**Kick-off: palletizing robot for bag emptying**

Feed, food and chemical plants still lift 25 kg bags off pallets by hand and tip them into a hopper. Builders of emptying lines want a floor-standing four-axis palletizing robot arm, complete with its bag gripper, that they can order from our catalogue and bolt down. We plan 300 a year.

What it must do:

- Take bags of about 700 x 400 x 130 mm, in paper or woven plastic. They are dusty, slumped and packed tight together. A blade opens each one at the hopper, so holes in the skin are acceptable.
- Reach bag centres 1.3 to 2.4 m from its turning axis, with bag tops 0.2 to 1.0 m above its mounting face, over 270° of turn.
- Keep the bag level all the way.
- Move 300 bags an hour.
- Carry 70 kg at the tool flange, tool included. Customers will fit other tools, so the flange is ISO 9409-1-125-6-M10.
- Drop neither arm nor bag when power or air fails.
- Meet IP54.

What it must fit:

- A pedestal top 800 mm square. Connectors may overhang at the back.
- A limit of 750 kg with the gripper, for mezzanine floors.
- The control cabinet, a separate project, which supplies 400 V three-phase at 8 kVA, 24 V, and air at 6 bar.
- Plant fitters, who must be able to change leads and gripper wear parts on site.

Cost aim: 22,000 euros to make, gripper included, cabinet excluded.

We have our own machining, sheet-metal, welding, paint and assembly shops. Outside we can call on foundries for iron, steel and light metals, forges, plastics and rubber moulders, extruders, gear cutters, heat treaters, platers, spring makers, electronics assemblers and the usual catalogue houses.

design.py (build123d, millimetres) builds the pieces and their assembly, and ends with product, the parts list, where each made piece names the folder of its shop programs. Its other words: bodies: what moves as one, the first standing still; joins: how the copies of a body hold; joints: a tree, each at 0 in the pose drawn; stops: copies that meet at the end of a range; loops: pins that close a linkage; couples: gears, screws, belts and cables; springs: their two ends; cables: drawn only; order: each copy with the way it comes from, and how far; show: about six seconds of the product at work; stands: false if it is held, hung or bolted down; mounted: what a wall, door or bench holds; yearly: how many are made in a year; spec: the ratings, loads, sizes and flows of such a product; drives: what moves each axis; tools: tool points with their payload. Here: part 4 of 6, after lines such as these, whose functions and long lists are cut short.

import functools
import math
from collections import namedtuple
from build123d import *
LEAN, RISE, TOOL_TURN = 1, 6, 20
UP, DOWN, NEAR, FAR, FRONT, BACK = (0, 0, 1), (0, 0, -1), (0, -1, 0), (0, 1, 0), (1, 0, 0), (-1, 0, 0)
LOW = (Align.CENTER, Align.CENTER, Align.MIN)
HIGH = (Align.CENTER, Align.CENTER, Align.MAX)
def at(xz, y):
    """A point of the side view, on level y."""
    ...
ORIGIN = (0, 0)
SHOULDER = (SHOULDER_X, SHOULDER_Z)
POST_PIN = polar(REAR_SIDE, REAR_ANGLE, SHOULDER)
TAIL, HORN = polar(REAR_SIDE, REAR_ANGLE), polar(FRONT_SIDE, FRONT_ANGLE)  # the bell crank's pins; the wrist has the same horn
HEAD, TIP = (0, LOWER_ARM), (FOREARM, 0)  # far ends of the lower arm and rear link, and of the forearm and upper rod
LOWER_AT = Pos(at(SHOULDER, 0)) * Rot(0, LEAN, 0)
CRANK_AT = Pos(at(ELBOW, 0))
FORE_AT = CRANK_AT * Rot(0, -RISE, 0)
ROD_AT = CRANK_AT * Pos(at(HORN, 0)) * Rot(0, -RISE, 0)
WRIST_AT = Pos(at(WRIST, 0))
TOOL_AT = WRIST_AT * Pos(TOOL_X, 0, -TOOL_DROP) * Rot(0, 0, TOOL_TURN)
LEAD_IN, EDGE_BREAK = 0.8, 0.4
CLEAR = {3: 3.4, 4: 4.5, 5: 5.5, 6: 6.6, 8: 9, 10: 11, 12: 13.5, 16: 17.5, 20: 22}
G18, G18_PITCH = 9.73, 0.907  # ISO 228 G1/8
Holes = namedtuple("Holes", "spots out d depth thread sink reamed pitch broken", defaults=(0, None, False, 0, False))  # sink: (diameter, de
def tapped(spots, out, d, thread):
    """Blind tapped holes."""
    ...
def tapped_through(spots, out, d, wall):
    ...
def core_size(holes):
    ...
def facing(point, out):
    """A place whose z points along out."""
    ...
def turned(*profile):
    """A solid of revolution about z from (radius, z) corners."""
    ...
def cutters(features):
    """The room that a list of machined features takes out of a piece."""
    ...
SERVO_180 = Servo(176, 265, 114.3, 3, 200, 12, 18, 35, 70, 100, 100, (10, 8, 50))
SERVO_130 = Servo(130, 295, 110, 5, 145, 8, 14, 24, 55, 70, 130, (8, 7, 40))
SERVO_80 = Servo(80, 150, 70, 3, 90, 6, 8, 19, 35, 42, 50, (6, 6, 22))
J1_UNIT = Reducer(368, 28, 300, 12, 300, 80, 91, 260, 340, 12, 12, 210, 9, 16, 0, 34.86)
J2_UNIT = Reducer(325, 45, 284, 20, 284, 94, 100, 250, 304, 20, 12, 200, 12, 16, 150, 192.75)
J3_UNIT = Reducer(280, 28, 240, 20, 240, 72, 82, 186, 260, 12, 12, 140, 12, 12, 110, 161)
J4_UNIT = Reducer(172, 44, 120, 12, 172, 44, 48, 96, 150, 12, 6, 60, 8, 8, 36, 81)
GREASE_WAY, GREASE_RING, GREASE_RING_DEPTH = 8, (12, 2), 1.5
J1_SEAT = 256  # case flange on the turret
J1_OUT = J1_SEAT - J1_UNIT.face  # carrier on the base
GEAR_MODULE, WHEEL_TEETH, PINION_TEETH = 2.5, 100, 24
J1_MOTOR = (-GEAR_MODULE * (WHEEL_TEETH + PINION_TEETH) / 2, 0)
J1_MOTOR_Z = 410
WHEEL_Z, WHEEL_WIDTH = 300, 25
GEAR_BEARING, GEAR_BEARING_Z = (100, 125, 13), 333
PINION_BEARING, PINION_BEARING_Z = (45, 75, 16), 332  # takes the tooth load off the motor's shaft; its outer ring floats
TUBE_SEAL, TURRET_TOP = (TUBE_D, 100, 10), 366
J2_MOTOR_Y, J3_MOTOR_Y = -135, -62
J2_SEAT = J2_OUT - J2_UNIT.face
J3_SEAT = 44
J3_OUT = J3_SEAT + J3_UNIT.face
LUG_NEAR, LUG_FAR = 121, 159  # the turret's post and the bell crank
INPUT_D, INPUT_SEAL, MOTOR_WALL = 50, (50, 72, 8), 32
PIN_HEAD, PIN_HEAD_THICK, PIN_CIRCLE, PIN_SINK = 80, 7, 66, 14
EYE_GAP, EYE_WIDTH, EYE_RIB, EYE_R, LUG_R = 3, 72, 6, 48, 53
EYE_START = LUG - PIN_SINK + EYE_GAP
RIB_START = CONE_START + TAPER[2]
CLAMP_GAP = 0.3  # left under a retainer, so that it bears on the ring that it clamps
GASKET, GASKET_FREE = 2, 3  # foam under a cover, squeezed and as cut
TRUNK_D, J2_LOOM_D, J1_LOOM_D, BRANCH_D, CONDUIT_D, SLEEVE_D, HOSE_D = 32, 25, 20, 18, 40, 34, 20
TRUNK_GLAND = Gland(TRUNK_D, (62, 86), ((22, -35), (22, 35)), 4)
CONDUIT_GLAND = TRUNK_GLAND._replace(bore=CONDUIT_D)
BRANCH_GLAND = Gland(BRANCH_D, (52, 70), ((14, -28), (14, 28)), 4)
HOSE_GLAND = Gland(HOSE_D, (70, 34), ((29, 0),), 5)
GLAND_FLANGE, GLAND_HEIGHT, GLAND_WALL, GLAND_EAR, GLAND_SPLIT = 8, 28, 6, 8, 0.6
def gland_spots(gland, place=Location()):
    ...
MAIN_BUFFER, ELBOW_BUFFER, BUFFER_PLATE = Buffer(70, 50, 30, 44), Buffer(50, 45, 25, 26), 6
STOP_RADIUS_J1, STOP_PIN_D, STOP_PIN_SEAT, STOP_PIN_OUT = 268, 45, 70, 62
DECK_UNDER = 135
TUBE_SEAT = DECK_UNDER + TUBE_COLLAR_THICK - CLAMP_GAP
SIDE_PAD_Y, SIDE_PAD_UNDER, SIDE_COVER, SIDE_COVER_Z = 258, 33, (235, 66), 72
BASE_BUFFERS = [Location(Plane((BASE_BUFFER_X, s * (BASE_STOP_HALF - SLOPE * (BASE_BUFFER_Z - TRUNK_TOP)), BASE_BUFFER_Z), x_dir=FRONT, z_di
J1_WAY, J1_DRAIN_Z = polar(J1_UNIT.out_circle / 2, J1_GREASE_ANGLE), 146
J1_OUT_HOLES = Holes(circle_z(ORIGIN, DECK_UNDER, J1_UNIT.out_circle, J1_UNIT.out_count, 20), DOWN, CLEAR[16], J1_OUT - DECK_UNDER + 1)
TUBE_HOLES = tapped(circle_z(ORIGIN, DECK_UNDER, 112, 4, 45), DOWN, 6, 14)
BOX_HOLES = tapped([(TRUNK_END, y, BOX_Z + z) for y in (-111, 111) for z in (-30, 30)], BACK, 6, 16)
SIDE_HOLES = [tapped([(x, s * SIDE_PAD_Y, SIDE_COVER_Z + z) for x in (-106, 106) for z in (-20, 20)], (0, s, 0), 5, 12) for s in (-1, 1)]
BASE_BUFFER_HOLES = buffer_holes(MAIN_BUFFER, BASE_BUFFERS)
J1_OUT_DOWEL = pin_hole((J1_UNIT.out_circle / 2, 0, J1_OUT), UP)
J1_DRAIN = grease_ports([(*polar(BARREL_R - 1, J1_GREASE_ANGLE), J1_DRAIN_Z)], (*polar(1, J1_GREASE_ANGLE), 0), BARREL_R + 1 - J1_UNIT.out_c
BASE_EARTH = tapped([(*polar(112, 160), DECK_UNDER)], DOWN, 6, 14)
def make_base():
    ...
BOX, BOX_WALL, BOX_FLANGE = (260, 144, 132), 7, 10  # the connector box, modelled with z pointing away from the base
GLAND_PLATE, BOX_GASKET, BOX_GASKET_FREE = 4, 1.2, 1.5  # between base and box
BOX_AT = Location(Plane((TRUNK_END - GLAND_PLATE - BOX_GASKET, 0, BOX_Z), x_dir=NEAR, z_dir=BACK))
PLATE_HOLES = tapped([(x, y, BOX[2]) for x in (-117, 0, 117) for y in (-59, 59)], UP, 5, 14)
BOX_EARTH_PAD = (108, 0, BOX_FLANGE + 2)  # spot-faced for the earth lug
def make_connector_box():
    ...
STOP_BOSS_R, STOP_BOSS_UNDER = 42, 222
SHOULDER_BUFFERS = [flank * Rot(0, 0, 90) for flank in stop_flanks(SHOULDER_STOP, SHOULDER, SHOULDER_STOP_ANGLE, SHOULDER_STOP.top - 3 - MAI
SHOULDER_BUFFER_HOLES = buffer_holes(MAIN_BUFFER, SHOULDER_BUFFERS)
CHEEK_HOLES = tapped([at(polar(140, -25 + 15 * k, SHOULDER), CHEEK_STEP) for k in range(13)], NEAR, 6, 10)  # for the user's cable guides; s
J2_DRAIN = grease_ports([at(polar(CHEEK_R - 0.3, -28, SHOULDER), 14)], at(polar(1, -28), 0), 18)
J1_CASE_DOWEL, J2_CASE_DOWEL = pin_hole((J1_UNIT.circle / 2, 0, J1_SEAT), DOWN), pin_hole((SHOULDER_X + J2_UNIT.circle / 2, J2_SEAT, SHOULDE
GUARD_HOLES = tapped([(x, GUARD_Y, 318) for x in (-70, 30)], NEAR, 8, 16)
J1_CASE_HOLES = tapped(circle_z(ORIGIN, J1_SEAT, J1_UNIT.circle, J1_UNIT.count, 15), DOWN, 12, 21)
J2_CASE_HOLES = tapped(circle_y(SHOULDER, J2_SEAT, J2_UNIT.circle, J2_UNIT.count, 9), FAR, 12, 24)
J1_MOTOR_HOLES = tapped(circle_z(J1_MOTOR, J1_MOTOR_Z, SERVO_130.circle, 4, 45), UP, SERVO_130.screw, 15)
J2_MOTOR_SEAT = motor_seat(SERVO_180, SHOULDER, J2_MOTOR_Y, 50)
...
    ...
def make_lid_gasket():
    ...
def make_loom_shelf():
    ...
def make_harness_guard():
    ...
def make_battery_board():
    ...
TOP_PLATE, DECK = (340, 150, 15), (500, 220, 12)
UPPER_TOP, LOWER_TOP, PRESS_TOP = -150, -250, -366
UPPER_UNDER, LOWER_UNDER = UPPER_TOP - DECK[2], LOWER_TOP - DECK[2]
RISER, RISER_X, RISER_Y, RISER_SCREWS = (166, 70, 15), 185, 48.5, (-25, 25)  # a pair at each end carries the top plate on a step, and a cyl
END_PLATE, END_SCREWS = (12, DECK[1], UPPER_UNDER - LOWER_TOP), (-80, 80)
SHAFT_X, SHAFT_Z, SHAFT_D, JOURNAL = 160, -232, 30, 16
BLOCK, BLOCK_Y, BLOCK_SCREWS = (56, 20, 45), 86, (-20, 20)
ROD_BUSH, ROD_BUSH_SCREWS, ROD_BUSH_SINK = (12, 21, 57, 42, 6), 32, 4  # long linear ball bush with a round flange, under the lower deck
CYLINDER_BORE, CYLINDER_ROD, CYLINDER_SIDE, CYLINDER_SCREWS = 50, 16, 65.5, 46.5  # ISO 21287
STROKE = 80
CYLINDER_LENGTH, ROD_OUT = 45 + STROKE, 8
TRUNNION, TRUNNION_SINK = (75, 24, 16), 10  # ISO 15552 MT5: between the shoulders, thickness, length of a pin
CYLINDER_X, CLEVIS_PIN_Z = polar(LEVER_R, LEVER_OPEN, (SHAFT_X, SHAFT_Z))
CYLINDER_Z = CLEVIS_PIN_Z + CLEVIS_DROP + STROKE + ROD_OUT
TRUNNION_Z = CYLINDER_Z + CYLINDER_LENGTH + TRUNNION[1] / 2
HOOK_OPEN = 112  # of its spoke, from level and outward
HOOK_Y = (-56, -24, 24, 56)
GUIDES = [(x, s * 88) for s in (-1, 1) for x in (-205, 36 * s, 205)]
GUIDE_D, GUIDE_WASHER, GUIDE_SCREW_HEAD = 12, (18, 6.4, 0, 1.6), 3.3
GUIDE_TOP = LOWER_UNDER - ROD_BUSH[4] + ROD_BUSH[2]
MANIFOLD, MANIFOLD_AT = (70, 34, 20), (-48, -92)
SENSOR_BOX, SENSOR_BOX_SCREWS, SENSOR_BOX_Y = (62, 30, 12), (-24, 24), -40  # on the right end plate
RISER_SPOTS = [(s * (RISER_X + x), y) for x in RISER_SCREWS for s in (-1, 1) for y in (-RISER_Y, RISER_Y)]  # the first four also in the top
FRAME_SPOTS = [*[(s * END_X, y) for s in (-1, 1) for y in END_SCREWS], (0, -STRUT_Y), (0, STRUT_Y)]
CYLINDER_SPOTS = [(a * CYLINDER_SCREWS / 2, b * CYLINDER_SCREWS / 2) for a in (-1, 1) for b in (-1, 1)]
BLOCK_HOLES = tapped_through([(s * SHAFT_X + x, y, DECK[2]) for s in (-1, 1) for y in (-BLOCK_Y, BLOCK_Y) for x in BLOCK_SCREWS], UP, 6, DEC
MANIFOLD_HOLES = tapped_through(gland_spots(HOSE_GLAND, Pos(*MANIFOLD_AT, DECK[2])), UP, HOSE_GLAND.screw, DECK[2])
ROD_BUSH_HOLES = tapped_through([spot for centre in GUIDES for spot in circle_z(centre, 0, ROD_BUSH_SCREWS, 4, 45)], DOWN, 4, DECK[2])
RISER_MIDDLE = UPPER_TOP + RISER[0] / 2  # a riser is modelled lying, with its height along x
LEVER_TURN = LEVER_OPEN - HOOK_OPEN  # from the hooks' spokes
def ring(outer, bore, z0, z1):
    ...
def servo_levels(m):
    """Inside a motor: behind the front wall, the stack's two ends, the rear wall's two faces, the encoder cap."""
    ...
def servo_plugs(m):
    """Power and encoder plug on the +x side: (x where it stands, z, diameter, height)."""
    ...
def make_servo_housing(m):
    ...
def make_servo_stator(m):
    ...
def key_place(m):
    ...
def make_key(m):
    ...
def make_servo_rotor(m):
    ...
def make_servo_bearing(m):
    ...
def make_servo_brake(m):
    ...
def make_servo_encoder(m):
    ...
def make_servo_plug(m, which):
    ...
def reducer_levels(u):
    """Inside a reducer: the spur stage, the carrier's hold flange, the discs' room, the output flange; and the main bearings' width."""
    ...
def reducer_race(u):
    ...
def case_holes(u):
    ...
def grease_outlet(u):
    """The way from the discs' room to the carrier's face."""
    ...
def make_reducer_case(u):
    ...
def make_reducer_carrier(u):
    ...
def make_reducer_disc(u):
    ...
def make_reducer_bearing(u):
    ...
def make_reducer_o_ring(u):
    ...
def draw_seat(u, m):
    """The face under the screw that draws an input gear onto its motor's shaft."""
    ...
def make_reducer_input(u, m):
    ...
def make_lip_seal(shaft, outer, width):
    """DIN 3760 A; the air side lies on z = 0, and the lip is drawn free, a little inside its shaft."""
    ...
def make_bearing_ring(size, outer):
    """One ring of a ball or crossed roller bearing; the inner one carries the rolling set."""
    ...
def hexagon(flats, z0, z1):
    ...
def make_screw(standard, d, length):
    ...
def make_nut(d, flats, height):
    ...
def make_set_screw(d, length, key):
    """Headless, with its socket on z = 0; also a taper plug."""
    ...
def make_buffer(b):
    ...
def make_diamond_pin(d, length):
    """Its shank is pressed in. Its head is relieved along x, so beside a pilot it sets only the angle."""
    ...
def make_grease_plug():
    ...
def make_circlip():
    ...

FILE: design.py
def cross_holes(gland):
    """In one half of a gland: the way of its own cross screw, and the thread of the other half's."""
    y, z = gland.bore / 2 + GLAND_WALL + 4, GLAND_HEIGHT - 8
    return Holes([(GLAND_EAR, y, z)], FRONT, CLEAR[4], GLAND_EAR), tapped_through([(GLAND_SPLIT / 2, -y, z)], BACK, 4, GLAND_EAR - GLAND_SPLIT / 2)


def make_gland_half(gland):
    with BuildPart() as half:
        with BuildSketch():
            RectangleRounded(*gland.flange, 6)
            with Locations(list(gland.spots)):
                Circle(CLEAR[gland.screw] / 2, mode=Mode.SUBTRACT)
        extrude(amount=GLAND_FLANGE)
        with BuildSketch():
            Circle(gland.bore / 2 + GLAND_WALL)
            RectangleRounded(2 * GLAND_EAR, gland.bore + 2 * GLAND_WALL + 20, 2)
        extrude(amount=GLAND_HEIGHT)
        with Locations((0, 0, GLAND_HEIGHT)):
            CounterSinkHole(gland.bore / 2, gland.bore / 2 + GLAND_WALL / 2, counter_sink_angle=60)  # a flared mouth spares the lead
        add(cutters(cross_holes(gland)), mode=Mode.SUBTRACT)
        split(bisect_by=Plane.YZ.offset(GLAND_SPLIT / 2))
    return half.part


def make_cable_frame():
    with BuildPart() as frame:
        with BuildSketch():
            RectangleRounded(*FRAME[:2], 5)
            Rectangle(6 * FRAME_CELL, 2 * FRAME_CELL, mode=Mode.SUBTRACT)
            with GridLocations(*FRAME_SCREWS, 2, 2):
                Circle(CLEAR[5] / 2, mode=Mode.SUBTRACT)
        extrude(amount=FRAME[2])
    return frame.part


def make_frame_inserts():
    """Twelve slit grommets, side by side."""
    with BuildPart() as inserts:
        Box(6 * FRAME_CELL, 2 * FRAME_CELL, FRAME[2], align=LOW)
        for x, y, d in FRAME_WAYS[0] + FRAME_WAYS[1] + EARTH_WAYS:
            with Locations((x, -y)):
                Hole(d / 2)
    return inserts.part


def make_grommet(hole, wall, bore=GROMMET_BORE):
    """Its barb lies behind the wall, on z = 0. It is slit to go round its lead; without a bore it is a plug."""
    r, top, edge = hole / 2, wall + GROMMET_LIP, [1.5] * bool(bore)
    with BuildPart() as grommet:
        add(turned((bore / 2, -GROMMET_LIP, *edge), (r - GROMMET_BARB, -GROMMET_LIP), (r + GROMMET_BARB, 0), (r, 0), (r, wall), (r + 3, wall), (r + 3, top, 1.5), (bore / 2, top, *edge)))
        if bore:
            Box(hole, GROMMET_SLIT, 2 * top, align=(Align.MIN, Align.CENTER, Align.CENTER), mode=Mode.SUBTRACT)
    return grommet.part


def make_o_ring(bore, cord):
    return Solid.make_torus((bore + cord) / 2, cord / 2)


CLIP_BAND, CLIP_TAB = 2.5, 2


def clip_reach(d):
    """From a P-clip's screw to the middle of its bundle: sideways and up."""
    return d / 2 + 10, d / 2 + CLIP_BAND


def make_p_clip(d):
    """The screw is at the origin, the bundle runs along y on the -x side."""
    across, up = clip_reach(d)
    with BuildPart() as clip:
        with BuildSketch(Plane.XZ):
            with Locations((-across, up)):
                Circle(up - 0.01)
            with Locations((-across, 0)):
                Rectangle(across + 7, CLIP_TAB, align=Align.MIN)
            with Locations((-across, up)):
                Circle(d / 2 + 0.2, mode=Mode.SUBTRACT)
        extrude(amount=7.5, both=True)
        Cylinder(3.2, CLIP_TAB, align=LOW, mode=Mode.SUBTRACT)
    return clip.part


def make_socket(rows):
    with BuildPart() as socket:
        with BuildSketch():
            RectangleRounded(43, 93, 5)
            with GridLocations(*SOCKET_SCREWS, 2, 2):
                Circle(CLEAR[4] / 2, mode=Mode.SUBTRACT)
        extrude(amount=4)
        with BuildSketch():
            RectangleRounded(43, 73, 5)
        extrude(amount=29)
        Box(SOCKET_CUTOUT[0] - 3, SOCKET_CUTOUT[1] - 6, SOCKET_INSERT, align=HIGH)
        with Locations(Location((0, -20, 16), (0, 90, 0)), Location((0, 20, 16), (0, 90, 0))):
            Cylinder(3, 53)  # pins of the locking levers
        with Locations((0, 0, 29)):
            Box(35, 65, 8, align=HIGH, mode=Mode.SUBTRACT)
            with GridLocations(10, 54 / rows, 3, rows):
                Cylinder(9.6 / rows, 20, align=HIGH, mode=Mode.SUBTRACT)
    return socket.part


def make_air_inlet():
    with BuildPart() as inlet:
        add([hexagon(19, 0, 5), turned((0, -22), (8, -22), (8, 12), (6.5, 12), (6.5, 15), (0, 15))])
        Cylinder(4, 60, mode=Mode.SUBTRACT)
    return inlet.part


def make_standoff():
    with BuildPart() as standoff:
        add([hexagon(5.5, 0, BOARD_STAND), turned((0, -6), (1.5, -6), (1.5, 0), (0, 0))])
        with Locations((0, 0, BOARD_STAND)):
            Cylinder(1.5, 6, align=HIGH, mode=Mode.SUBTRACT)
    return standoff.part


TERMINAL, LOCK_WASHER = 2, (11, 6.4, 0, 0.7)


def make_ring_terminal():
    with BuildPart() as lug:
        Cylinder(6, TERMINAL, align=LOW)
        with Locations((0, -12, 0)):
            Box(6, 16, TERMINAL, align=LOW)
        with Locations((0, -15, 0)):
            Box(6, 10, 5, align=LOW)
        Cylinder(3.2, TERMINAL, align=LOW, mode=Mode.SUBTRACT)
    return lug.part


EARTH_BAR, EARTH_BAR_Z, EARTH_BAR_FOOT = (9, 80, 10), 19, (9, 99, 4)
EARTH_BAR_WAYS = [6.5 * (k - 5.5) for k in range(12)]

def make_earth_bar():
    with BuildPart() as bar:
        Box(*EARTH_BAR_FOOT, align=LOW)
        Box(*EARTH_BAR[:2], EARTH_BAR_Z + EARTH_BAR[2] / 2, align=LOW)
        Box(EARTH_BAR[0], EARTH_BAR[1] - 2 * EARTH_BAR_FOOT[2], EARTH_BAR_Z - EARTH_BAR[2] / 2, align=LOW, mode=Mode.SUBTRACT)
        with Locations([(0, y) for y in EARTH_BAR_SCREWS]):
            Cylinder(CLEAR[4] / 2, EARTH_BAR_FOOT[2], align=LOW, mode=Mode.SUBTRACT)
        with Locations([(0, y, EARTH_BAR_Z) for y in EARTH_BAR_WAYS]):
            Cylinder(2.5, EARTH_BAR[2] / 2 + 3, align=LOW)  # clamping screw
            Cylinder(EARTH_D / 2, EARTH_BAR[0], rotation=(0, 90, 0), mode=Mode.SUBTRACT)
    return bar.part


FITTING_HEIGHT = 19
VALVE = (60, 27, 18)
VALVE_PORTS = [facing((x, s * VALVE[1] / 2, VALVE[2] / 2), (0, s, 0)) for x, s in ((-9.5, 1), (9.5, 1), (0, -1), (-16, -1), (16, -1))]  # B, A, P, two exhausts


def make_fitting():
    with BuildPart() as fitting:
        add([hexagon(13, 0, 5), turned((0, -6), (G18 / 2, -6), (G18 / 2, 2), (5.9, 2), (5.9, 16.5), (5, 16.5), (5, FITTING_HEIGHT), (0, FITTING_HEIGHT))])
        add(turned((0, -6), (2.2, -6), (2.2, 2), (3, 2), (3, FITTING_HEIGHT), (0, FITTING_HEIGHT)), mode=Mode.SUBTRACT)
    return fitting.part


def make_exhaust_throttle():
    with BuildPart() as throttle:
        add([hexagon(12, 0, 5), turned((0, -6), (G18 / 2, -6), (G18 / 2, 3), (5.5, 3), (5.5, 13), (2, 13), (2, 22), (0, 22)), hexagon(7, 13, 16)])  # silencer, needle and its lock nut
        with Locations((0, 0, 22)):
            Box(0.8, 4, 1.5, align=HIGH, mode=Mode.SUBTRACT)
    return throttle.part


def make_valve_body():
    with BuildPart() as body:
        Box(*VALVE, align=LOW)
        with Locations(VALVE_SCREWS):
            Cylinder(1.65, VALVE[2], align=LOW, mode=Mode.SUBTRACT)
        with Locations(VALVE_PORTS):
            Cylinder(G18 / 2, 8, align=HIGH, mode=Mode.SUBTRACT)
    return body.part


COIL, COIL_Y = (38, 12, 22), (-7, 7)  # both pilot coils sit at one end
COIL_OUTLET = facing((VALVE[0] / 2 + 37, 28, 11), FRONT)
LEAD_PLUG, LEAD_PLUG_THREAD = (11, 22), (8, 1, 7)  # IEC 61076-2-104 M8: diameter and length; diameter, pitch and length


def make_valve_coil():
    with BuildPart() as coil:
        Box(*COIL, align=(Align.MIN, Align.CENTER, Align.MIN))
        chamfer(coil.edges().filter_by(Axis.X), 0.8)
    return coil.part


def make_valve_socket():
    with BuildPart() as socket:
        with Locations((VALVE[0] / 2 + 24.5, 26, 1)):
            Box(25, 26, 20, align=LOW)
        chamfer(socket.edges().filter_by(Axis.Y), 0.8)
        with Locations(COIL_OUTLET):
            Cylinder(LEAD_PLUG_THREAD[0] / 2, LEAD_PLUG_THREAD[2], align=LOW)
    return socket.part


def make_lead_plug():
    (d, length), (bore, _, depth) = LEAD_PLUG, LEAD_PLUG_THREAD
    return revolved([(bore / 2, 0), (d / 2, 0), (d / 2, 0.6 * length), (0.3 * d, length), (0, length), (0, depth + 1), (bore / 2, depth + 1)])


FOOT_BAR = (22, 104, 4)  # hose holder and regulator are each drawn as one with their mounting bracket
HOLDER_COLLAR, HOLDER_TILT = (14, 0, 66), -28  # middle of the collar over the foot, and its lean
COLLAR_AT, COLLAR_EAR_X = Pos(HOLDER_COLLAR) * Rot(0, HOLDER_TILT, 0), 28  # the collar is slit, and a screw closes it on the sleeve
COLLAR_WAY = Holes([tuple((COLLAR_AT * Pos(COLLAR_EAR_X, -GLAND_EAR)).position)], NEAR, CLEAR[4], GLAND_EAR - GLAND_SPLIT)
COLLAR_THREAD = tapped_through([tuple((COLLAR_AT * Pos(COLLAR_EAR_X, GLAND_SPLIT)).position)], NEAR, 4, GLAND_EAR - GLAND_SPLIT)


def foot_bar():
    with BuildPart() as foot:
        with BuildSketch():
            RectangleRounded(*FOOT_BAR[:2], 5)
            with Locations([(0, y) for _, y, _ in CROWN_SPOTS[:2]]):
                Circle(CLEAR[6] / 2, mode=Mode.SUBTRACT)
        extrude(amount=FOOT_BAR[2])
    return foot.part


def make_hose_holder():
    with BuildPart() as holder:
        add(foot_bar())
        with Locations((0, 21, 0)):
            Box(18, 8, HOLDER_COLLAR[2], align=LOW)
        with Locations(COLLAR_AT):
            Cylinder(23, 42)
            Box(COLLAR_EAR_X + 6, 2 * GLAND_EAR, 14, align=(Align.MIN, Align.CENTER, Align.CENTER))
            Box(COLLAR_EAR_X + 6, 2 * GLAND_SPLIT, 42, align=(Align.MIN, Align.CENTER, Align.CENTER), mode=Mode.SUBTRACT)
            Cylinder(SLEEVE_D / 2, 60, mode=Mode.SUBTRACT)
        add(cutters([COLLAR_WAY, COLLAR_THREAD]), mode=Mode.SUBTRACT)
    return holder.part


REGULATOR_Z, MODULE = 72, 40  # regulator and dump valve are modules of one series, screwed face to face
MODULE_HOLES = tapped([(s * 14, MODULE / 2, REGULATOR_Z + s * 14) for s in (-1, 1)], FAR, 4, 12)
DUMP_OUTLET = facing((-14, MODULE, REGULATOR_Z + MODULE / 2 + 14), BACK)


def make_regulator():
    with BuildPart() as regulator:
        add(foot_bar())
        Box(18, 26, REGULATOR_Z, align=LOW)
        with Locations((0, 0, REGULATOR_Z)):
            Box(MODULE, MODULE, MODULE)
            with Locations(facing((0, -20, 0), NEAR)):
                Cylinder(21, 22, align=LOW)  # gauge
            with Locations((0, 0, 20)):
                Cylinder(15, 28, align=LOW)  # knob
        add(cutters([MODULE_HOLES]), mode=Mode.SUBTRACT)
    return regulator.part


def make_dump_valve():
    with BuildPart() as valve:
        with Locations((0, MODULE, REGULATOR_Z)):
            Box(MODULE, MODULE, MODULE)
            Box(28, 22, MODULE / 2 + 28, align=LOW)  # coil
            Cylinder(7, MODULE / 2 + 22, align=HIGH)  # silencer
        with Locations(DUMP_OUTLET):
            Cylinder(LEAD_PLUG_THREAD[0] / 2, LEAD_PLUG_THREAD[2], align=LOW)
        add(cutters([Holes(MODULE_HOLES.spots, NEAR, CLEAR[4], MODULE)]), mode=Mode.SUBTRACT)
    return valve.part


MANIFOLD_PORTS = [facing((s * MANIFOLD[0] / 2, y, 13), (s, 0, 0)) for s in (1, -1) for y in (8, -8)]  # to the front and the rear cap of each cylinder
MANIFOLD_GROOVE, MANIFOLD_OUTLET = (5, 15), 7  # the switch lead is laid into a groove under the gland, with its plug on: width and depth


def make_manifold():
    with BuildPart() as manifold:
        Box(*MANIFOLD, align=LOW)
        with Locations(gland_spots(HOSE_GLAND)):
            Cylinder(CLEAR[HOSE_GLAND.screw] / 2, MANIFOLD[2], align=LOW, mode=Mode.SUBTRACT)
        with Locations(MANIFOLD_PORTS):
            Cylinder(5.5, MANIFOLD_OUTLET, align=LOW)
        with Locations((0, MANIFOLD_GROOVE[0] / 2, MANIFOLD[2])):
            Box(MANIFOLD_GROOVE[0], MANIFOLD[1], MANIFOLD_GROOVE[1], align=(Align.CENTER, Align.MAX, Align.MAX), mode=Mode.SUBTRACT)
    return manifold.part


SENSOR_PLUGS = [facing((x, -SENSOR_BOX[1] / 2, SENSOR_BOX[2] / 2), NEAR) for x in (-16, 0, 16)]  # one for each switch, and the lead to the wrist
SENSOR_PLUG = 14


def make_sensor_box():
    with BuildPart() as box:
        with BuildSketch():
            RectangleRounded(*SENSOR_BOX[:2], 4)
            with Locations([(x, 0) for x in SENSOR_BOX_SCREWS]):
                Circle(CLEAR[4] / 2, mode=Mode.SUBTRACT)
        extrude(amount=SENSOR_BOX[2])
        with Locations(SENSOR_PLUGS):
            Cylinder(5, SENSOR_PLUG, align=LOW)
    return box.part


CYLINDER_PORTS = [facing((-CYLINDER_SIDE / 2, 0, z), BACK) for z in (10, CYLINDER_LENGTH - 10)]
SWITCH = (4.5, 6, 26)
CYLINDER_HOLES = tapped([(x, y, CYLINDER_LENGTH) for x, y in CYLINDER_SPOTS], UP, 8, 18)
TRUNNION_HOLES = Holes([(x, y, TRUNNION[1] / 2) for x, y in CYLINDER_SPOTS], UP, CLEAR[8], TRUNNION[1] + 1, sink=(14, TRUNNION_SINK))


def make_cylinder_body():
    """The front face lies on z = 0 and the rod points down."""
    with BuildPart() as body:
        with BuildSketch():
            RectangleRounded(CYLINDER_SIDE, CYLINDER_SIDE, 5)
        extrude(amount=CYLINDER_LENGTH)
        with Locations((CYLINDER_SIDE / 2, 0, 0)):
            Box(2 * SWITCH[0], SWITCH[1], CYLINDER_LENGTH, align=LOW, mode=Mode.SUBTRACT)  # switch groove
        with Locations(CYLINDER_HOLES.spots):
            Cylinder(CYLINDER_HOLES.d / 2, CYLINDER_HOLES.thread, align=HIGH, mode=Mode.SUBTRACT)
            Cylinder(core_size(CYLINDER_HOLES) / 2, CYLINDER_LENGTH, align=HIGH, mode=Mode.SUBTRACT)
        with Locations(CYLINDER_PORTS):
            Cylinder(G18 / 2, 6.5, align=HIGH, mode=Mode.SUBTRACT)
        add(turned((0, 0), (CYLINDER_ROD / 2 + 0.05, 0), (CYLINDER_ROD / 2 + 0.05, 16), (CYLINDER_BORE / 2, 16), (CYLINDER_BORE / 2, 32 + STROKE), (0, 32 + STROKE)), mode=Mode.SUBTRACT)
    return body.part


def make_cylinder_rod():
    """Drawn run out, with its piston on the front cap."""
    end, rod, piston = -ROD_OUT - STROKE, CYLINDER_ROD / 2, CYLINDER_BORE / 2 - 0.05
    return revolved([(5, end), (rod, end), (rod, 16), (piston, 16), (piston, 32), (0, 32), (0, end + 16), (5, end + 16)])


def make_trunnion():
    span, thick, pin = TRUNNION
    with BuildPart() as trunnion:
        with BuildSketch():
            RectangleRounded(CYLINDER_SIDE, CYLINDER_SIDE, 5)
        extrude(amount=thick / 2, both=True)
        Cylinder(thick / 2 - 1, span, rotation=(90, 0, 0))
        Cylinder(JOURNAL / 2 - SLIP, span + 2 * pin, rotation=(90, 0, 0))
        chamfer([edge for edge in trunnion.edges() if abs(edge.center().Y) > span / 2 + pin - 0.1], LEAD_IN)
        add(cutters([TRUNNION_HOLES]), mode=Mode.SUBTRACT)
    return trunnion.part


def make_cylinder_switch():
    return Solid.make_box(*SWITCH, Plane((-SWITCH[0], -SWITCH[1] / 2, 0)))


# ---------------------------------------------------------------- where things sit
FLIP = Rot(180, 0, 0)
HALF_TURN = Rot(0, 0, 180)
MESH = Rot(0, 0, 180 / WHEEL_TEETH)
J1_AT = facing((0, 0, J1_SEAT), DOWN)
J2_AT, J2_CARRIER_AT = facing(at(SHOULDER, J2_SEAT), FAR), LOWER_AT * facing(at(ORIGIN, J2_SEAT), FAR)
J3_AT, J3_CARRIER_AT = FORE_AT * facing(at(ORIGIN, J3_SEAT), FAR), LOWER_AT * facing(at(HEAD, J3_SEAT), FAR)
ADAPTER_AT = WRIST_AT * facing((*TOOL, J4_SEAT), DOWN)
J4_AT = ADAPTER_AT * Pos(0, 0, ADAPTER_FLANGE)
J4_CARRIER_AT = J4_AT * Rot(0, 0, -TOOL_TURN)
WHEEL_AT = Pos(0, 0, WHEEL_Z) * MESH
J1_MOTOR_AT = facing((*J1_MOTOR, J1_MOTOR_Z), DOWN) * HALF_TURN
PINION_AT = Pos(*J1_MOTOR, PINION_Z) * HALF_TURN
MAIN_MOTORS = [facing(at(SHOULDER, J2_MOTOR_Y), FAR) * HALF_TURN, FORE_AT * facing(at(ORIGIN, J3_MOTOR_Y), FAR)]
J4_MOTOR_AT = WRIST_AT * facing((*TOOL, J4_MOTOR_Z), DOWN) * Rot(0, 0, 90)
CRANK_BEARING_AT = CRANK_AT * facing(at(ORIGIN, J3_OUT), FAR)

# Link pivots, from the pin's seat: post, bell crank's tail, bell crank's horn, wrist's horn
PIVOTS = [
    facing(at(POST_PIN, LUG_FAR - PIN_SINK), NEAR),
    CRANK_AT * facing(at(TAIL, LUG_FAR - PIN_SINK), NEAR),
    ROD_AT * facing(at(ORIGIN, ROD_NEAR + PIN_SINK), FAR),
    ROD_AT * facing(at(TIP, ROD_FAR - PIN_SINK), NEAR),
]
PITCH_AT = WRIST_AT * facing(at(ORIGIN, WRIST_PIN_SEAT), NEAR)
PITCH_MIDDLE = PITCH_AT * Pos(0, 0, WRIST_PIN_SEAT)
TAPERS = [*[p * Pos(0, 0, z) * turn for p in PIVOTS for z, turn in ((RIB_START, FLIP), (RIB_START + EYE_RIB, Pos()))], *[PITCH_MIDDLE * turn * Pos(0, 0, TIP_RIB) for turn in (FLIP, Pos())]]
PIN_SEALS = [*[p * Pos(0, 0, EYE_START) for p in PIVOTS], *[PITCH_MIDDLE * turn * Pos(0, 0, -TIP_HALF) for turn in (Pos(), FLIP)]]
LOCK_NUTS = [*[p * Pos(0, 0, LINK_PIN_NUT) for p in PIVOTS], PITCH_AT * Pos(0, 0, WRIST_PIN_NUT)]
TAB_WASHERS = [place * Pos(0, 0, -TAB_WASHER[2]) for place in LOCK_NUTS]


def on(frame, holes, lift=0):
    """A place on each hole of a group, lifted off its face."""
    return [frame * facing(spot, holes.out) * Pos(0, 0, lift) for spot in holes.spots]


HERE = Location()
PLUGS = [*on(HERE, J1_PORTS), *on(HERE, J2_MOTOR_SEAT[-1]), *on(FORE_AT, J3_MOTOR_SEAT[-1]), *[place for port in ARM_PORTS for place in on(LOWER_AT, port)], *on(J4_CARRIER_AT, grease_outlet(J4_UNIT)[0])]
DRAIN_PLUGS = on(HERE, J1_DRAIN, -1) + on(HERE, J2_DRAIN, -0.5)
BLANKING_PLUGS = [place for holes in FORE_BLANKS for place in on(FORE_AT, holes)]
GREASE_RINGS = [place * Pos(0, 0, -GREASE_RING_DEPTH / 2) for place in (Pos(*J1_WAY, J1_OUT), *[LOWER_AT * facing(spot, NEAR) for spot in ARM_WAYS])]
DOWELS = [on(frame, hole, -10)[0] for frame, hole in ((HERE, J1_OUT_DOWEL), (HERE, J1_CASE_DOWEL), (HERE, J2_CASE_DOWEL), (LOWER_AT, J2_OUT_DOWEL), (LOWER_AT, J3_OUT_DOWEL), (FORE_AT, J3_CASE_DOWEL))]
ELBOW_BUFFER_PLACES = [FORE_AT * seat for seat in ELBOW_BUFFERS]
PLATE_AT, GLAND_PLATE_AT = BOX_AT * Pos(0, 0, BOX[2] + GASKET), BOX_AT * Pos(0, 0, -GLAND_PLATE - BOX_GASKET)
FRAME_AT = GLAND_PLATE_AT * FLIP
LID_AT, EARTH_BAR_AT = PLATE_AT * Pos(BOARD_X, 0, PLATE + GASKET), GLAND_PLATE_AT * Pos(EARTH_BAR_X, EARTH_BAR_Y, GLAND_PLATE)
# Each earth lug lies on a serrated washer, which bites into a machined face
EARTH_FACES = [on(PLATE_AT, EARTH_HOLE)[0] * HALF_TURN, on(HERE, TURRET_EARTH)[0] * Rot(0, 0, -90), *on(LOWER_AT, ARM_EARTH), on(FORE_AT, FORE_EARTH)[0] * HALF_TURN, on(WRIST_AT, WRIST_EARTH)[0] * Rot(0, 0, -90),
               on(HERE, BASE_EARTH)[0] * Rot(0, 0, -70), BOX_AT * Pos(BOX_EARTH_PAD) * Rot(0, 0, -90)]
TERMINALS = [place * Pos(0, 0, LOCK_WASHER[3]) for place in EARTH_FACES]
DRAW_SEATS = [place * Pos(0, 0, draw_seat(u, SERVO_180)) for place, u in ((J2_AT, J2_UNIT), (J3_AT, J3_UNIT))]
BONDED_SEAL = (18, 12.7, 0, 1.5)  # shuts the way along an input gear's screw and key
J1_MOTOR_RING, J4_MOTOR_RING, TUBE_RING = (103, 3.55), (66, 2), (80, 3)
BOARD_AT = LID_AT * Pos(0, 0, -BOARD_STAND) * FLIP
HUB_COVER_AT, HEAD_COVER_AT = (LOWER_AT * facing(at(centre, ARM_PAD_FAR + GASKET), FAR) for centre in (ORIGIN, HEAD))
WINDOWS_AT = [LOWER_AT * facing((0, y, z), out) * Pos(0, 0, GASKET) for y, out in ((ARM_PAD_NEAR, NEAR), (ARM_PAD_FAR, FAR)) for z in ARM_WINDOWS]
SIDE_COVERS = [facing((0, s * (SIDE_PAD_Y + GASKET), SIDE_COVER_Z), (0, s, 0)) for s in (-1, 1)]
UNDER_COVER = Pos(0, 0, -(GASKET + GASKET_FREE) / 2)
HUB_GLAND_AT, OUTLET_GLAND_AT = HUB_COVER_AT * Pos(0, 0, COVER), WINDOWS_AT[3] * Pos(0, 0, COVER)
BRANCH_GLANDS = [FORE_AT * FORE_GLAND_AT, WRIST_AT * WRIST_GLAND_AT]  # they clamp both ends of the loop over the wrist's pivot
ELBOW_BRACKET_AT = FORE_AT * facing((0, FORE_PAD_Y, 0), NEAR)
WRIST_BRACKET_AT = WRIST_AT * facing((0, -EAR_FACE, 0), NEAR)
HOLDER_AT, REGULATOR_AT = (WRIST_AT * CROWN_AT * Pos(x, 0, LIGHT) for x in sorted({spot[0] for spot in CROWN_SPOTS}))
GUARD_CLIP_PLACES = on(GUARD_AT, GUARD_CLIPS)
OUTER_CLIP_PLACES = on(GUARD_AT, GUARD_OUTER_CLIP)
TRUNK_CLIP_PLACES = on(HERE, TRUNK_CLIP_HOLE)
SHELF_CLIP_PLACES = [place * Rot(0, 0, turn) for place, turn in zip(on(SHELF_AT, SHELF_CLIPS), (-90, 90, 90))]
CONDUIT_CLIPS = [place * Rot(0, 0, 12) for place in on(ELBOW_BRACKET_AT, ELBOW_CLIPS)]
WRIST_CLIP_PLACES = [place * HALF_TURN for place in on(WRIST_BRACKET_AT, WRIST_CLIPS)]

HALVES = [TOOL_AT, TOOL_AT * HALF_TURN]  # the gripper's right and left half are alike
SHAFTS = [half * facing((SHAFT_X, 0, SHAFT_Z), NEAR) * Rot(0, 0, HOOK_OPEN) for half in HALVES]
CYLINDERS, TRUNNIONS = ([half * Pos(CYLINDER_X, 0, z) for half in HALVES] for z in (CYLINDER_Z, TRUNNION_Z))
RISERS = [half * Location(Plane((RISER_X, s * RISER_Y - RISER[2] / 2, RISER_MIDDLE), x_dir=UP, z_dir=FAR)) for half in HALVES for s in (-1, 1)]
TRUNNION_BUSHES = [place * facing((0, s * (RISER_Y - RISER[2] / 2), 0), (0, -s, 0)) for place in TRUNNIONS for s in (-1, 1)]
CLEVISES = [place * Pos(0, 0, -ROD_OUT - STROKE) for place in CYLINDERS]
BLOCKS = [half * Pos(SHAFT_X, y, LOWER_TOP) for half in HALVES for y in (-BLOCK_Y, BLOCK_Y)]
SHAFT_BUSHES = [half * facing((SHAFT_X, s * (BLOCK_Y - BLOCK[1] / 2), SHAFT_Z), (0, -s, 0)) for half in HALVES for s in (-1, 1)]
LEVERS = [shaft * Rot(0, 0, LEVER_TURN) for shaft in SHAFTS]
HOOKS = [shaft * Pos(0, 0, z) for shaft in SHAFTS for z in HOOK_Y]
GUIDE_PLACES = [TOOL_AT * Pos(x, y, LOWER_UNDER) for x, y in GUIDES]
SENSOR_BOX_AT = TOOL_AT * Location(Plane((DECK[0] / 2, SENSOR_BOX_Y, LOWER_TOP + END_PLATE[2] / 2), x_dir=DOWN, z_dir=FRONT))
VALVE_FITTINGS = [WRIST_AT * VALVE_AT * port for port in VALVE_PORTS[:3]]
CYLINDER_FITTINGS = [body * port for body in CYLINDERS for port in CYLINDER_PORTS]
MANIFOLD_PLACE = TOOL_AT * Pos(*MANIFOLD_AT, UPPER_TOP)
HOSE_GLAND_AT = MANIFOLD_PLACE * Pos(0, 0, MANIFOLD[2])
LEAD_PLUGS = [WRIST_AT * VALVE_AT * COIL_OUTLET, REGULATOR_AT * DUMP_OUTLET]
GLANDS = [(TRUNK_GLAND, HUB_GLAND_AT), (CONDUIT_GLAND, OUTLET_GLAND_AT), *[(BRANCH_GLAND, place) for place in BRANCH_GLANDS], (HOSE_GLAND, HOSE_GLAND_AT)]


def both_halves(*places):
    return [place * turn for place in places for turn in (HERE, HALF_TURN)]


def on_tool(spots, z, out):
    return [TOOL_AT * facing((x, y, z), out) for x, y in spots]


# name: (standard, diameter, length, the places under the heads). Cap screws are of class 12.9 and, outside the connector box, go in with thread lock.
SCREWS = {
    "J1 output screw": ("ISO4762", 16, 55, on(HERE, J1_OUT_HOLES)),
    "Tube retainer screw": ("ISO4762", 6, 16, on(HERE, TUBE_HOLES, LIGHT + CLAMP_GAP)),
    "Tube cap screw": ("ISO7380", 4, 10, on(HERE, TUBE_CAP_HOLES, TUBE_CAP_SHEET.thickness)),
    "Buffer screw": ("ISO4762", 6, 20, [p for frame, group in ((HERE, BASE_BUFFER_HOLES + SHOULDER_BUFFER_HOLES), (FORE_AT, ELBOW_BUFFER_HOLES)) for holes in group for p in on(frame, holes, BUFFER_PLATE)]),
    "Cheek screw": ("ISO4762", 6, 8, on(HERE, CHEEK_HOLES)),
    "Box screw": ("ISO4762", 6, 25, on(HERE, BOX_HOLES, GLAND_PLATE + BOX_GASKET + BOX_FLANGE)),
    "Cable frame screw": ("ISO4762", 5, 22, on(GLAND_PLATE_AT, FRAME_HOLES, FRAME[2])),
    "Base cover screw": ("ISO7380", 5, 16, on(HERE, SIDE_HOLES[0], GASKET + LIGHT) + on(HERE, SIDE_HOLES[1], GASKET + LIGHT)),
    "Connector plate screw": ("ISO7380", 5, 20, on(BOX_AT, PLATE_HOLES, GASKET + PLATE)),
    "Socket screw": ("ISO4762", 4, 10, on(PLATE_AT, SOCKET_HOLES, 4)),
    "Lid screw": ("ISO7380", 4, 16, on(PLATE_AT, LID_HOLES, GASKET + PLATE)),
    "Earth bar screw": ("ISO4762", 4, 8, on(GLAND_PLATE_AT, EARTH_BAR_HOLES, EARTH_BAR_FOOT[2])),
    "Shelf screw": ("ISO4762", 5, 10, on(SHELF_AT, SHELF_HOLES)),
    "Shelf clip screw": ("ISO4762", 6, 8, on(SHELF_AT, SHELF_CLIPS, CLIP_TAB)),
    "Gland screw": ("ISO4762", 4, 16, [place * Pos(x, y, GLAND_FLANGE) for gland, place in GLANDS[:4] for x, y, _ in gland_spots(gland)]),
    "Gland cross screw": ("ISO4762", 4, 16, [p for gland, place in GLANDS for half in both_halves(place) for p in on(half, cross_holes(gland)[0])]),
    "Collar screw": ("ISO4762", 4, 16, on(HOLDER_AT, COLLAR_WAY)),
    "Dump valve screw": ("ISO4762", 4, 50, on(REGULATOR_AT, MODULE_HOLES, MODULE)),
    "Earth screw": ("ISO4762", 6, 8, [TERMINALS[0] * Pos(0, 0, TERMINAL)]),
    "Bonding screw": ("ISO4762", 6, 12, [place * Pos(0, 0, TERMINAL) for place in TERMINALS[1:]]),
    "Trunk clip screw": ("ISO4762", 6, 12, on(HERE, TRUNK_CLIP_HOLE, CLIP_TAB)),
    "Board screw": ("ISO4762", 3, 6, [BOARD_AT * Pos(x, y, BOARD[2]) for x, y in BOARD_HOLES]),
    "J1 case screw": ("ISO4762", 12, 45, on(HERE, J1_CASE_HOLES, J1_UNIT.thick)),
    "Centre gear screw": ("ISO4762", 8, 30, on(WHEEL_AT, WHEEL_HOLES, -WHEEL_SINK)),
    "Pinion screw, thread lock": ("ISO4762", 8, 20, [facing((*J1_MOTOR, J1_MOTOR_Z - COLLAR - PINION_HUB - 4), DOWN)]),
    "J1 motor screw": ("ISO4762", 8, 25, on(HERE, J1_MOTOR_HOLES, SERVO_130.flange)),
    "Input gear screw": ("ISO4762", 12, 35, [place * Pos(0, 0, BONDED_SEAL[3]) for place in DRAW_SEATS]),
    "J4 input screw": ("ISO4762", 6, 16, [J4_AT * Pos(0, 0, draw_seat(J4_UNIT, SERVO_80))]),
    "J2 case screw": ("ISO4762", 12, 65, on(HERE, J2_CASE_HOLES, J2_UNIT.thick)),
    "J2 motor screw": ("ISO4762", 12, 35, on(HERE, J2_MOTOR_SEAT[-2], SERVO_180.flange)),
    "Guard screw, thread lock": ("ISO4762", 8, 20, on(HERE, GUARD_HOLES, BRACKET)),
    "J2 output screw": ("ISO4762", 16, 55, on(LOWER_AT, J2_OUT_HOLES)),
    "J3 output screw": ("ISO4762", 12, 70, on(LOWER_AT, J3_OUT_HOLES)),
    "Arm cover screw": ("ISO7380", 5, 12, [p for holes in (*WINDOW_HOLES, HUB_COVER_HOLES, HEAD_COVER_HOLES) for p in on(LOWER_AT, holes, GASKET + COVER)]),
    "Retainer screw": ("ISO4762", 6, 16, on(CRANK_AT, RETAINER_HOLES, BEARING_RETAINER_SHEET.thickness + CLAMP_GAP)),
    "Pin screw": ("ISO4762", 6, 16, [p for pivot in (*PIVOTS, PITCH_AT) for p in on(pivot, PIN_HOLES)]),
    "J3 case screw": ("ISO4762", 12, 50, on(FORE_AT, J3_CASE_HOLES, J3_UNIT.thick)),
    "J3 motor screw": ("ISO4762", 12, 35, on(FORE_AT, J3_MOTOR_SEAT[-2], SERVO_180.flange)),

    "Elbow bracket screw, thread lock": ("ISO4762", 8, 20, on(FORE_AT, FORE_BRACKET_HOLES, BRACKET)),
    "Clip screw": ("ISO4762", 6, 8, [p * Pos(0, 0, CLIP_TAB) for p in GUARD_CLIP_PLACES + CONDUIT_CLIPS + WRIST_CLIP_PLACES + OUTER_CLIP_PLACES]),
    "Wrist cap screw": ("ISO4762", 5, 20, on(WRIST_AT, WRIST_CAP_HOLES, CAP_HEIGHT - CAP_HOLES.sink[1])),
    "Wrist bracket screw, thread lock": ("ISO4762", 6, 16, on(WRIST_AT, WRIST_BRACKET_HOLES, BRACKET)),
    "Valve plate screw": ("ISO4762", 6, 20, on(WRIST_AT, CROWN_HOLES, LIGHT + FOOT_BAR[2])),
    "Valve screw": ("ISO4762", 3, 22, [WRIST_AT * VALVE_AT * Pos(x, y, VALVE[2]) for x, y in VALVE_SCREWS]),
    "J4 motor screw": ("ISO4762", 6, 20, on(ADAPTER_AT, J4_MOTOR_HOLES, SERVO_80.flange)),
    "J4 case screw": ("ISO4762", 6, 70, on(J4_AT, case_holes(J4_UNIT), -case_holes(J4_UNIT).sink[1])),
    "Tool flange screw": ("ISO4762", 8, 20, on(TOOL_AT, FLANGE_HOLES[2], -FLANGE_SINK)),
    "Gripper screw": ("ISO4762", 10, 30, on(TOOL_AT, FLANGE_HOLES[0], TOP_PLATE[2])),
    "Riser screw": ("ISO4762", 8, 30, on_tool(RISER_SPOTS[:4], 0, UP) + on_tool(RISER_SPOTS, UPPER_UNDER, DOWN)),
    "Frame screw": ("ISO4762", 6, 25, on_tool(FRAME_SPOTS, UPPER_TOP, UP) + on_tool(FRAME_SPOTS, LOWER_UNDER, DOWN)),
    "Cylinder screw": ("ISO4762", 8, 30, [p for place in TRUNNIONS for p in on(place, TRUNNION_HOLES, -TRUNNION_SINK)]),
    "Block screw": ("ISO4762", 6, 55, on(TOOL_AT * Pos(0, 0, LOWER_UNDER), BLOCK_HOLES, BLOCK[2])),
    "Manifold screw": ("ISO4762", 5, 40, on(TOOL_AT * Pos(0, 0, UPPER_UNDER), MANIFOLD_HOLES, MANIFOLD[2] + GLAND_FLANGE)),
    "Sensor box screw": ("ISO4762", 4, 20, [SENSOR_BOX_AT * Pos(x, 0, SENSOR_BOX[2]) for x in SENSOR_BOX_SCREWS]),
    "Bush screw": ("ISO4762", 4, 12, on(TOOL_AT * Pos(0, 0, LOWER_UNDER), ROD_BUSH_HOLES, ROD_BUSH[4] - ROD_BUSH_SINK)),
    "Guide stop screw, thread lock": ("ISO7380", 6, 16, on_tool(GUIDES, GUIDE_TOP + GUIDE_WASHER[3], UP)),
    "Press plate screw, thread lock": ("ISO4762", 6, 20, on_tool(GUIDES, PRESS_TOP - BRACKET, DOWN)),
}


def each(part, places):
    return [place * part for place in places]


def screws(name):
    return each(make_screw(*SCREWS[name][:3]), SCREWS[name][3])


def motor_bearings(m, places):
    front, _, _, _, back, _ = servo_levels(m)
    return each(make_servo_bearing(m), [place * Pos(0, 0, z) for place in places for z in (front, back)])


def plug_place(m, which):
    x, z, _, _ = servo_plugs(m)[which]
    return facing((x, 0, z), FRONT)


def motor_plugs(m, which, places):
    return each(make_servo_plug(m, which), [place * plug_place(m, which) for place in places])


def main_bearings(u, place):
    _, _, discs, flange, width = reducer_levels(u)
    return each(make_reducer_bearing(u), [place * Pos(0, 0, z) for z in (discs - 1 - width, flange + 1)])


def cycloid_discs(u, place):
    _, _, discs, flange, _ = reducer_levels(u)
    return each(make_reducer_disc(u), [place * Pos(0, 0, z) for z in (discs + 1, (discs + flange) / 2 + 0.5)])


def output_seal(u, place):
    return place * Pos(0, 0, u.front) * FLIP * make_lip_seal(u.output, reducer_race(u), 8)


def o_ring(u, place):
    return place * Pos(0, 0, -u.back / 2) * make_reducer_o_ring(u)


if __name__ == "__main__":
    assembly = Compound(children=[
        HERE * make_base(),  # Base-1
        GLAND_PLATE_AT * make_gland_plate(),  # Gland plate-1
        FRAME_AT * make_cable_frame(),  # Cable frame-1
        FRAME_AT * make_frame_inserts(),  # Cable frame inserts-1
        EARTH_BAR_AT * make_earth_bar(),  # Earth bar-1
        SHELF_AT * make_loom_shelf(),  # Loom shelf-1
        SHELF_CLIP_PLACES[0] * make_p_clip(TRUNK_D),  # Trunk base clip-1
        SHELF_CLIP_PLACES[1] * make_p_clip(J2_LOOM_D),  # J2 base clip-1
        SHELF_CLIP_PLACES[2] * make_p_clip(J1_LOOM_D),  # J1 base clip-1
        BOX_AT * Pos(0, 0, -(BOX_GASKET + BOX_GASKET_FREE) / 2) * make_box_gasket(),  # Box gasket-1
        BOX_AT * make_connector_box(),  # Connector box-1
        PLATE_AT * make_connector_plate(),  # Connector plate-1
        PLATE_AT * UNDER_COVER * make_plate_gasket(),  # Plate gasket-1
        PLATE_AT * Pos(SOCKETS[0], 0, PLATE) * make_socket(6),  # Harness socket-1
        PLATE_AT * Pos(SOCKETS[1], 0, PLATE) * make_socket(14),  # Signal socket-1
        PLATE_AT * Pos(*AIR_INLET, PLATE) * make_air_inlet(),  # Air inlet-1
        PLATE_AT * Pos(AIR_INLET) * FLIP * make_nut(16, 19, 5),  # Air inlet nut-1
        *each(make_ring_terminal(), TERMINALS),  # Earth terminal
        *each(ring(*LOCK_WASHER), EARTH_FACES),  # Earth lock washer
        LID_AT * make_battery_lid(),  # Battery lid-1
        LID_AT * UNDER_COVER * make_lid_gasket(),  # Lid gasket-1
        *each(make_standoff(), on(LID_AT, STANDOFF_HOLES)),  # Standoff
        BOARD_AT * make_battery_board(),  # Encoder battery board-1
        *each(make_side_cover(), SIDE_COVERS),  # Side cover
        *each(make_side_gasket(), [place * UNDER_COVER for place in SIDE_COVERS]),  # Side gasket
        *each(make_buffer(MAIN_BUFFER), BASE_BUFFERS),  # Stop buffer
        *each(make_buffer(MAIN_BUFFER), SHOULDER_BUFFERS),  # Shoulder buffer
        *each(make_buffer(ELBOW_BUFFER), ELBOW_BUFFER_PLACES),  # Elbow buffer
        Pos(0, 0, TUBE_SEAT) * make_cable_tube(),  # Cable tube-1
        Pos(0, 0, TUBE_SEAT) * make_tube_liner(),  # Tube liner-1
        Pos(0, 0, TUBE_SEAT + sum(TUBE_GROOVE[1:]) / 2) * make_o_ring(*TUBE_RING),  # Tube O-ring-1
        Pos(0, 0, DECK_UNDER - CLAMP_GAP - LIGHT) * make_tube_retainer(),  # Tube retainer-1
        Pos(0, 0, TURRET_TOP) * make_tube_cap(),  # Tube cap-1
        *each(make_diamond_pin(8, 20), DOWELS),  # Reducer dowel
        *each(make_o_ring(*GREASE_RING), GREASE_RINGS),  # Grease way O-ring
        J1_AT * make_reducer_case(J1_UNIT),  # J1 reducer case-1
        J1_AT * make_reducer_carrier(J1_UNIT),  # J1 reducer carrier-1
        MESH * J1_AT * make_reducer_input(J1_UNIT, SERVO_130),  # J1 reducer input-1
        *main_bearings(J1_UNIT, J1_AT),  # J1 main bearing
        *cycloid_discs(J1_UNIT, J1_AT),  # J1 cycloid disc
        output_seal(J1_UNIT, J1_AT),  # J1 output seal-1
        o_ring(J1_UNIT, J1_AT),  # J1 O-ring-1
        WHEEL_AT * make_centre_gear(),  # Centre gear-1
        Pos(0, 0, GEAR_BEARING_Z) * make_bearing_ring(GEAR_BEARING, False),  # Gear bearing inner ring-1
        Pos(0, 0, GEAR_BEARING_Z) * make_bearing_ring(GEAR_BEARING, True),  # Gear bearing outer ring-1
        HERE * make_turret(),  # Turret-1
        Pos(0, 0, TURRET_TOP) * FLIP * make_lip_seal(*TUBE_SEAL),  # Tube seal-1
        J1_MOTOR_AT * Pos(0, 0, SERVO_130.spigot + 1.5) * make_o_ring(*J1_MOTOR_RING),  # J1 motor O-ring-1
        J1_MOTOR_AT * make_servo_housing(SERVO_130),  # J1 motor housing-1
        J1_MOTOR_AT * make_servo_stator(SERVO_130),  # J1 motor stator-1
        J1_MOTOR_AT * make_servo_rotor(SERVO_130),  # J1 motor rotor-1
        J1_MOTOR_AT * make_servo_brake(SERVO_130),  # J1 motor brake-1
        J1_MOTOR_AT * make_servo_encoder(SERVO_130),  # J1 motor encoder-1
        J1_MOTOR_AT * key_place(SERVO_130) * make_key(SERVO_130),  # J1 motor key-1
        *motor_bearings(SERVO_130, [J1_MOTOR_AT]),  # J1 motor bearing
        *motor_plugs(SERVO_130, 0, [J1_MOTOR_AT]),  # J1 motor power plug
        *motor_plugs(SERVO_130, 1, [J1_MOTOR_AT]),  # J1 motor signal plug
        PINION_AT * make_pinion(),  # Pinion-1
        PINION_AT * Pos(0, 0, PINION_SEAT) * make_bearing_ring(PINION_BEARING, False),  # Pinion bearing inner ring-1
        PINION_AT * Pos(0, 0, PINION_SEAT) * make_bearing_ring(PINION_BEARING, True),  # Pinion bearing outer ring-1
        PINION_AT * Pos(0, 0, PINION_GROOVE[0]) * make_circlip(),  # Pinion circlip-1
        SCREWS["Pinion screw, thread lock"][3][0] * ring(30, 8.4, -4, 0),  # Pinion washer-1
        *each(make_servo_housing(SERVO_180), MAIN_MOTORS),  # Main motor housing
        *each(make_servo_stator(SERVO_180), MAIN_MOTORS),  # Main motor stator
        *each(make_servo_rotor(SERVO_180), MAIN_MOTORS),  # Main motor rotor
        *each(make_servo_brake(SERVO_180), MAIN_MOTORS),  # Main motor brake
        *each(make_servo_encoder(SERVO_180), MAIN_MOTORS),  # Main motor encoder
        *each(make_key(SERVO_180), [place * key_place(SERVO_180) for place in MAIN_MOTORS]),  # Main motor key
        *motor_bearings(SERVO_180, MAIN_MOTORS),  # Main motor bearing
        *motor_plugs(SERVO_180, 0, MAIN_MOTORS),  # Main motor power plug
        *motor_plugs(SERVO_180, 1, MAIN_MOTORS),  # Main motor signal plug
        *each(make_lip_seal(*INPUT_SEAL), [place * Pos(0, 0, 8) for place in MAIN_MOTORS]),  # Input seal
        *each(ring(*BONDED_SEAL), DRAW_SEATS),  # Bonded seal
        J2_AT * make_reducer_case(J2_UNIT),  # J2 reducer case-1
        J2_CARRIER_AT * make_reducer_carrier(J2_UNIT),  # J2 reducer carrier-1
        J2_AT * HALF_TURN * make_reducer_input(J2_UNIT, SERVO_180),  # J2 reducer input-1
        *main_bearings(J2_UNIT, J2_AT),  # J2 main bearing
        *cycloid_discs(J2_UNIT, J2_CARRIER_AT),  # J2 cycloid disc
        output_seal(J2_UNIT, J2_AT),  # J2 output seal-1
        o_ring(J2_UNIT, J2_AT),  # J2 O-ring-1
        GUARD_AT * make_harness_guard(),  # Harness guard-1
        *each(make_p_clip(J1_LOOM_D), GUARD_CLIP_PLACES),  # J1 harness clip
        OUTER_CLIP_PLACES[0] * make_p_clip(J2_LOOM_D),  # J2 harness clip-1
        *each(make_p_clip(BRANCH_D), WRIST_CLIP_PLACES),  # Harness clip
        *each(make_p_clip(TRUNK_D), TRUNK_CLIP_PLACES),  # Trunk clip
        Pos(STOP_RADIUS_J1, 0, STOP_BOSS_UNDER) * make_stop_pin(),  # Stop pin-1
        *each(make_grease_plug(), PLUGS),  # Grease plug
        *each(make_set_screw(10, 8, 5), DRAIN_PLUGS),  # Drain plug
        *each(make_set_screw(10, 8, 5), BLANKING_PLUGS),  # Blanking plug
        LOWER_AT * make_lower_arm(),  # Lower arm-1
        *each(make_window_cover(), WINDOWS_AT[:3]),  # Window cover
        WINDOWS_AT[3] * make_outlet_cover(),  # Outlet cover-1
        HUB_COVER_AT * make_hub_cover(),  # Hub cover-1
        HEAD_COVER_AT * make_head_cover(),  # Head cover-1
        *each(make_window_gasket(), [place * UNDER_COVER for place in WINDOWS_AT]),  # Window gasket
        HUB_COVER_AT * UNDER_COVER * make_hub_gasket(),  # Hub gasket-1
        HEAD_COVER_AT * UNDER_COVER * make_head_gasket(),  # Head gasket-1
        *each(make_gland_half(TRUNK_GLAND), both_halves(HUB_GLAND_AT)),  # Cable gland
        *each(make_gland_half(CONDUIT_GLAND), both_halves(OUTLET_GLAND_AT)),  # Conduit gland
        *each(make_nut(4, 7, 5), [place * Pos(x, y, -COVER) * FLIP for gland, place in GLANDS[:2] for x, y, _ in gland_spots(gland)]),  # Gland nut
        LOWER_AT * facing(at(HEAD, CRANK_SHOULDER - SHIM[2]), FAR) * make_crank_shim(),  # Crank shim-1
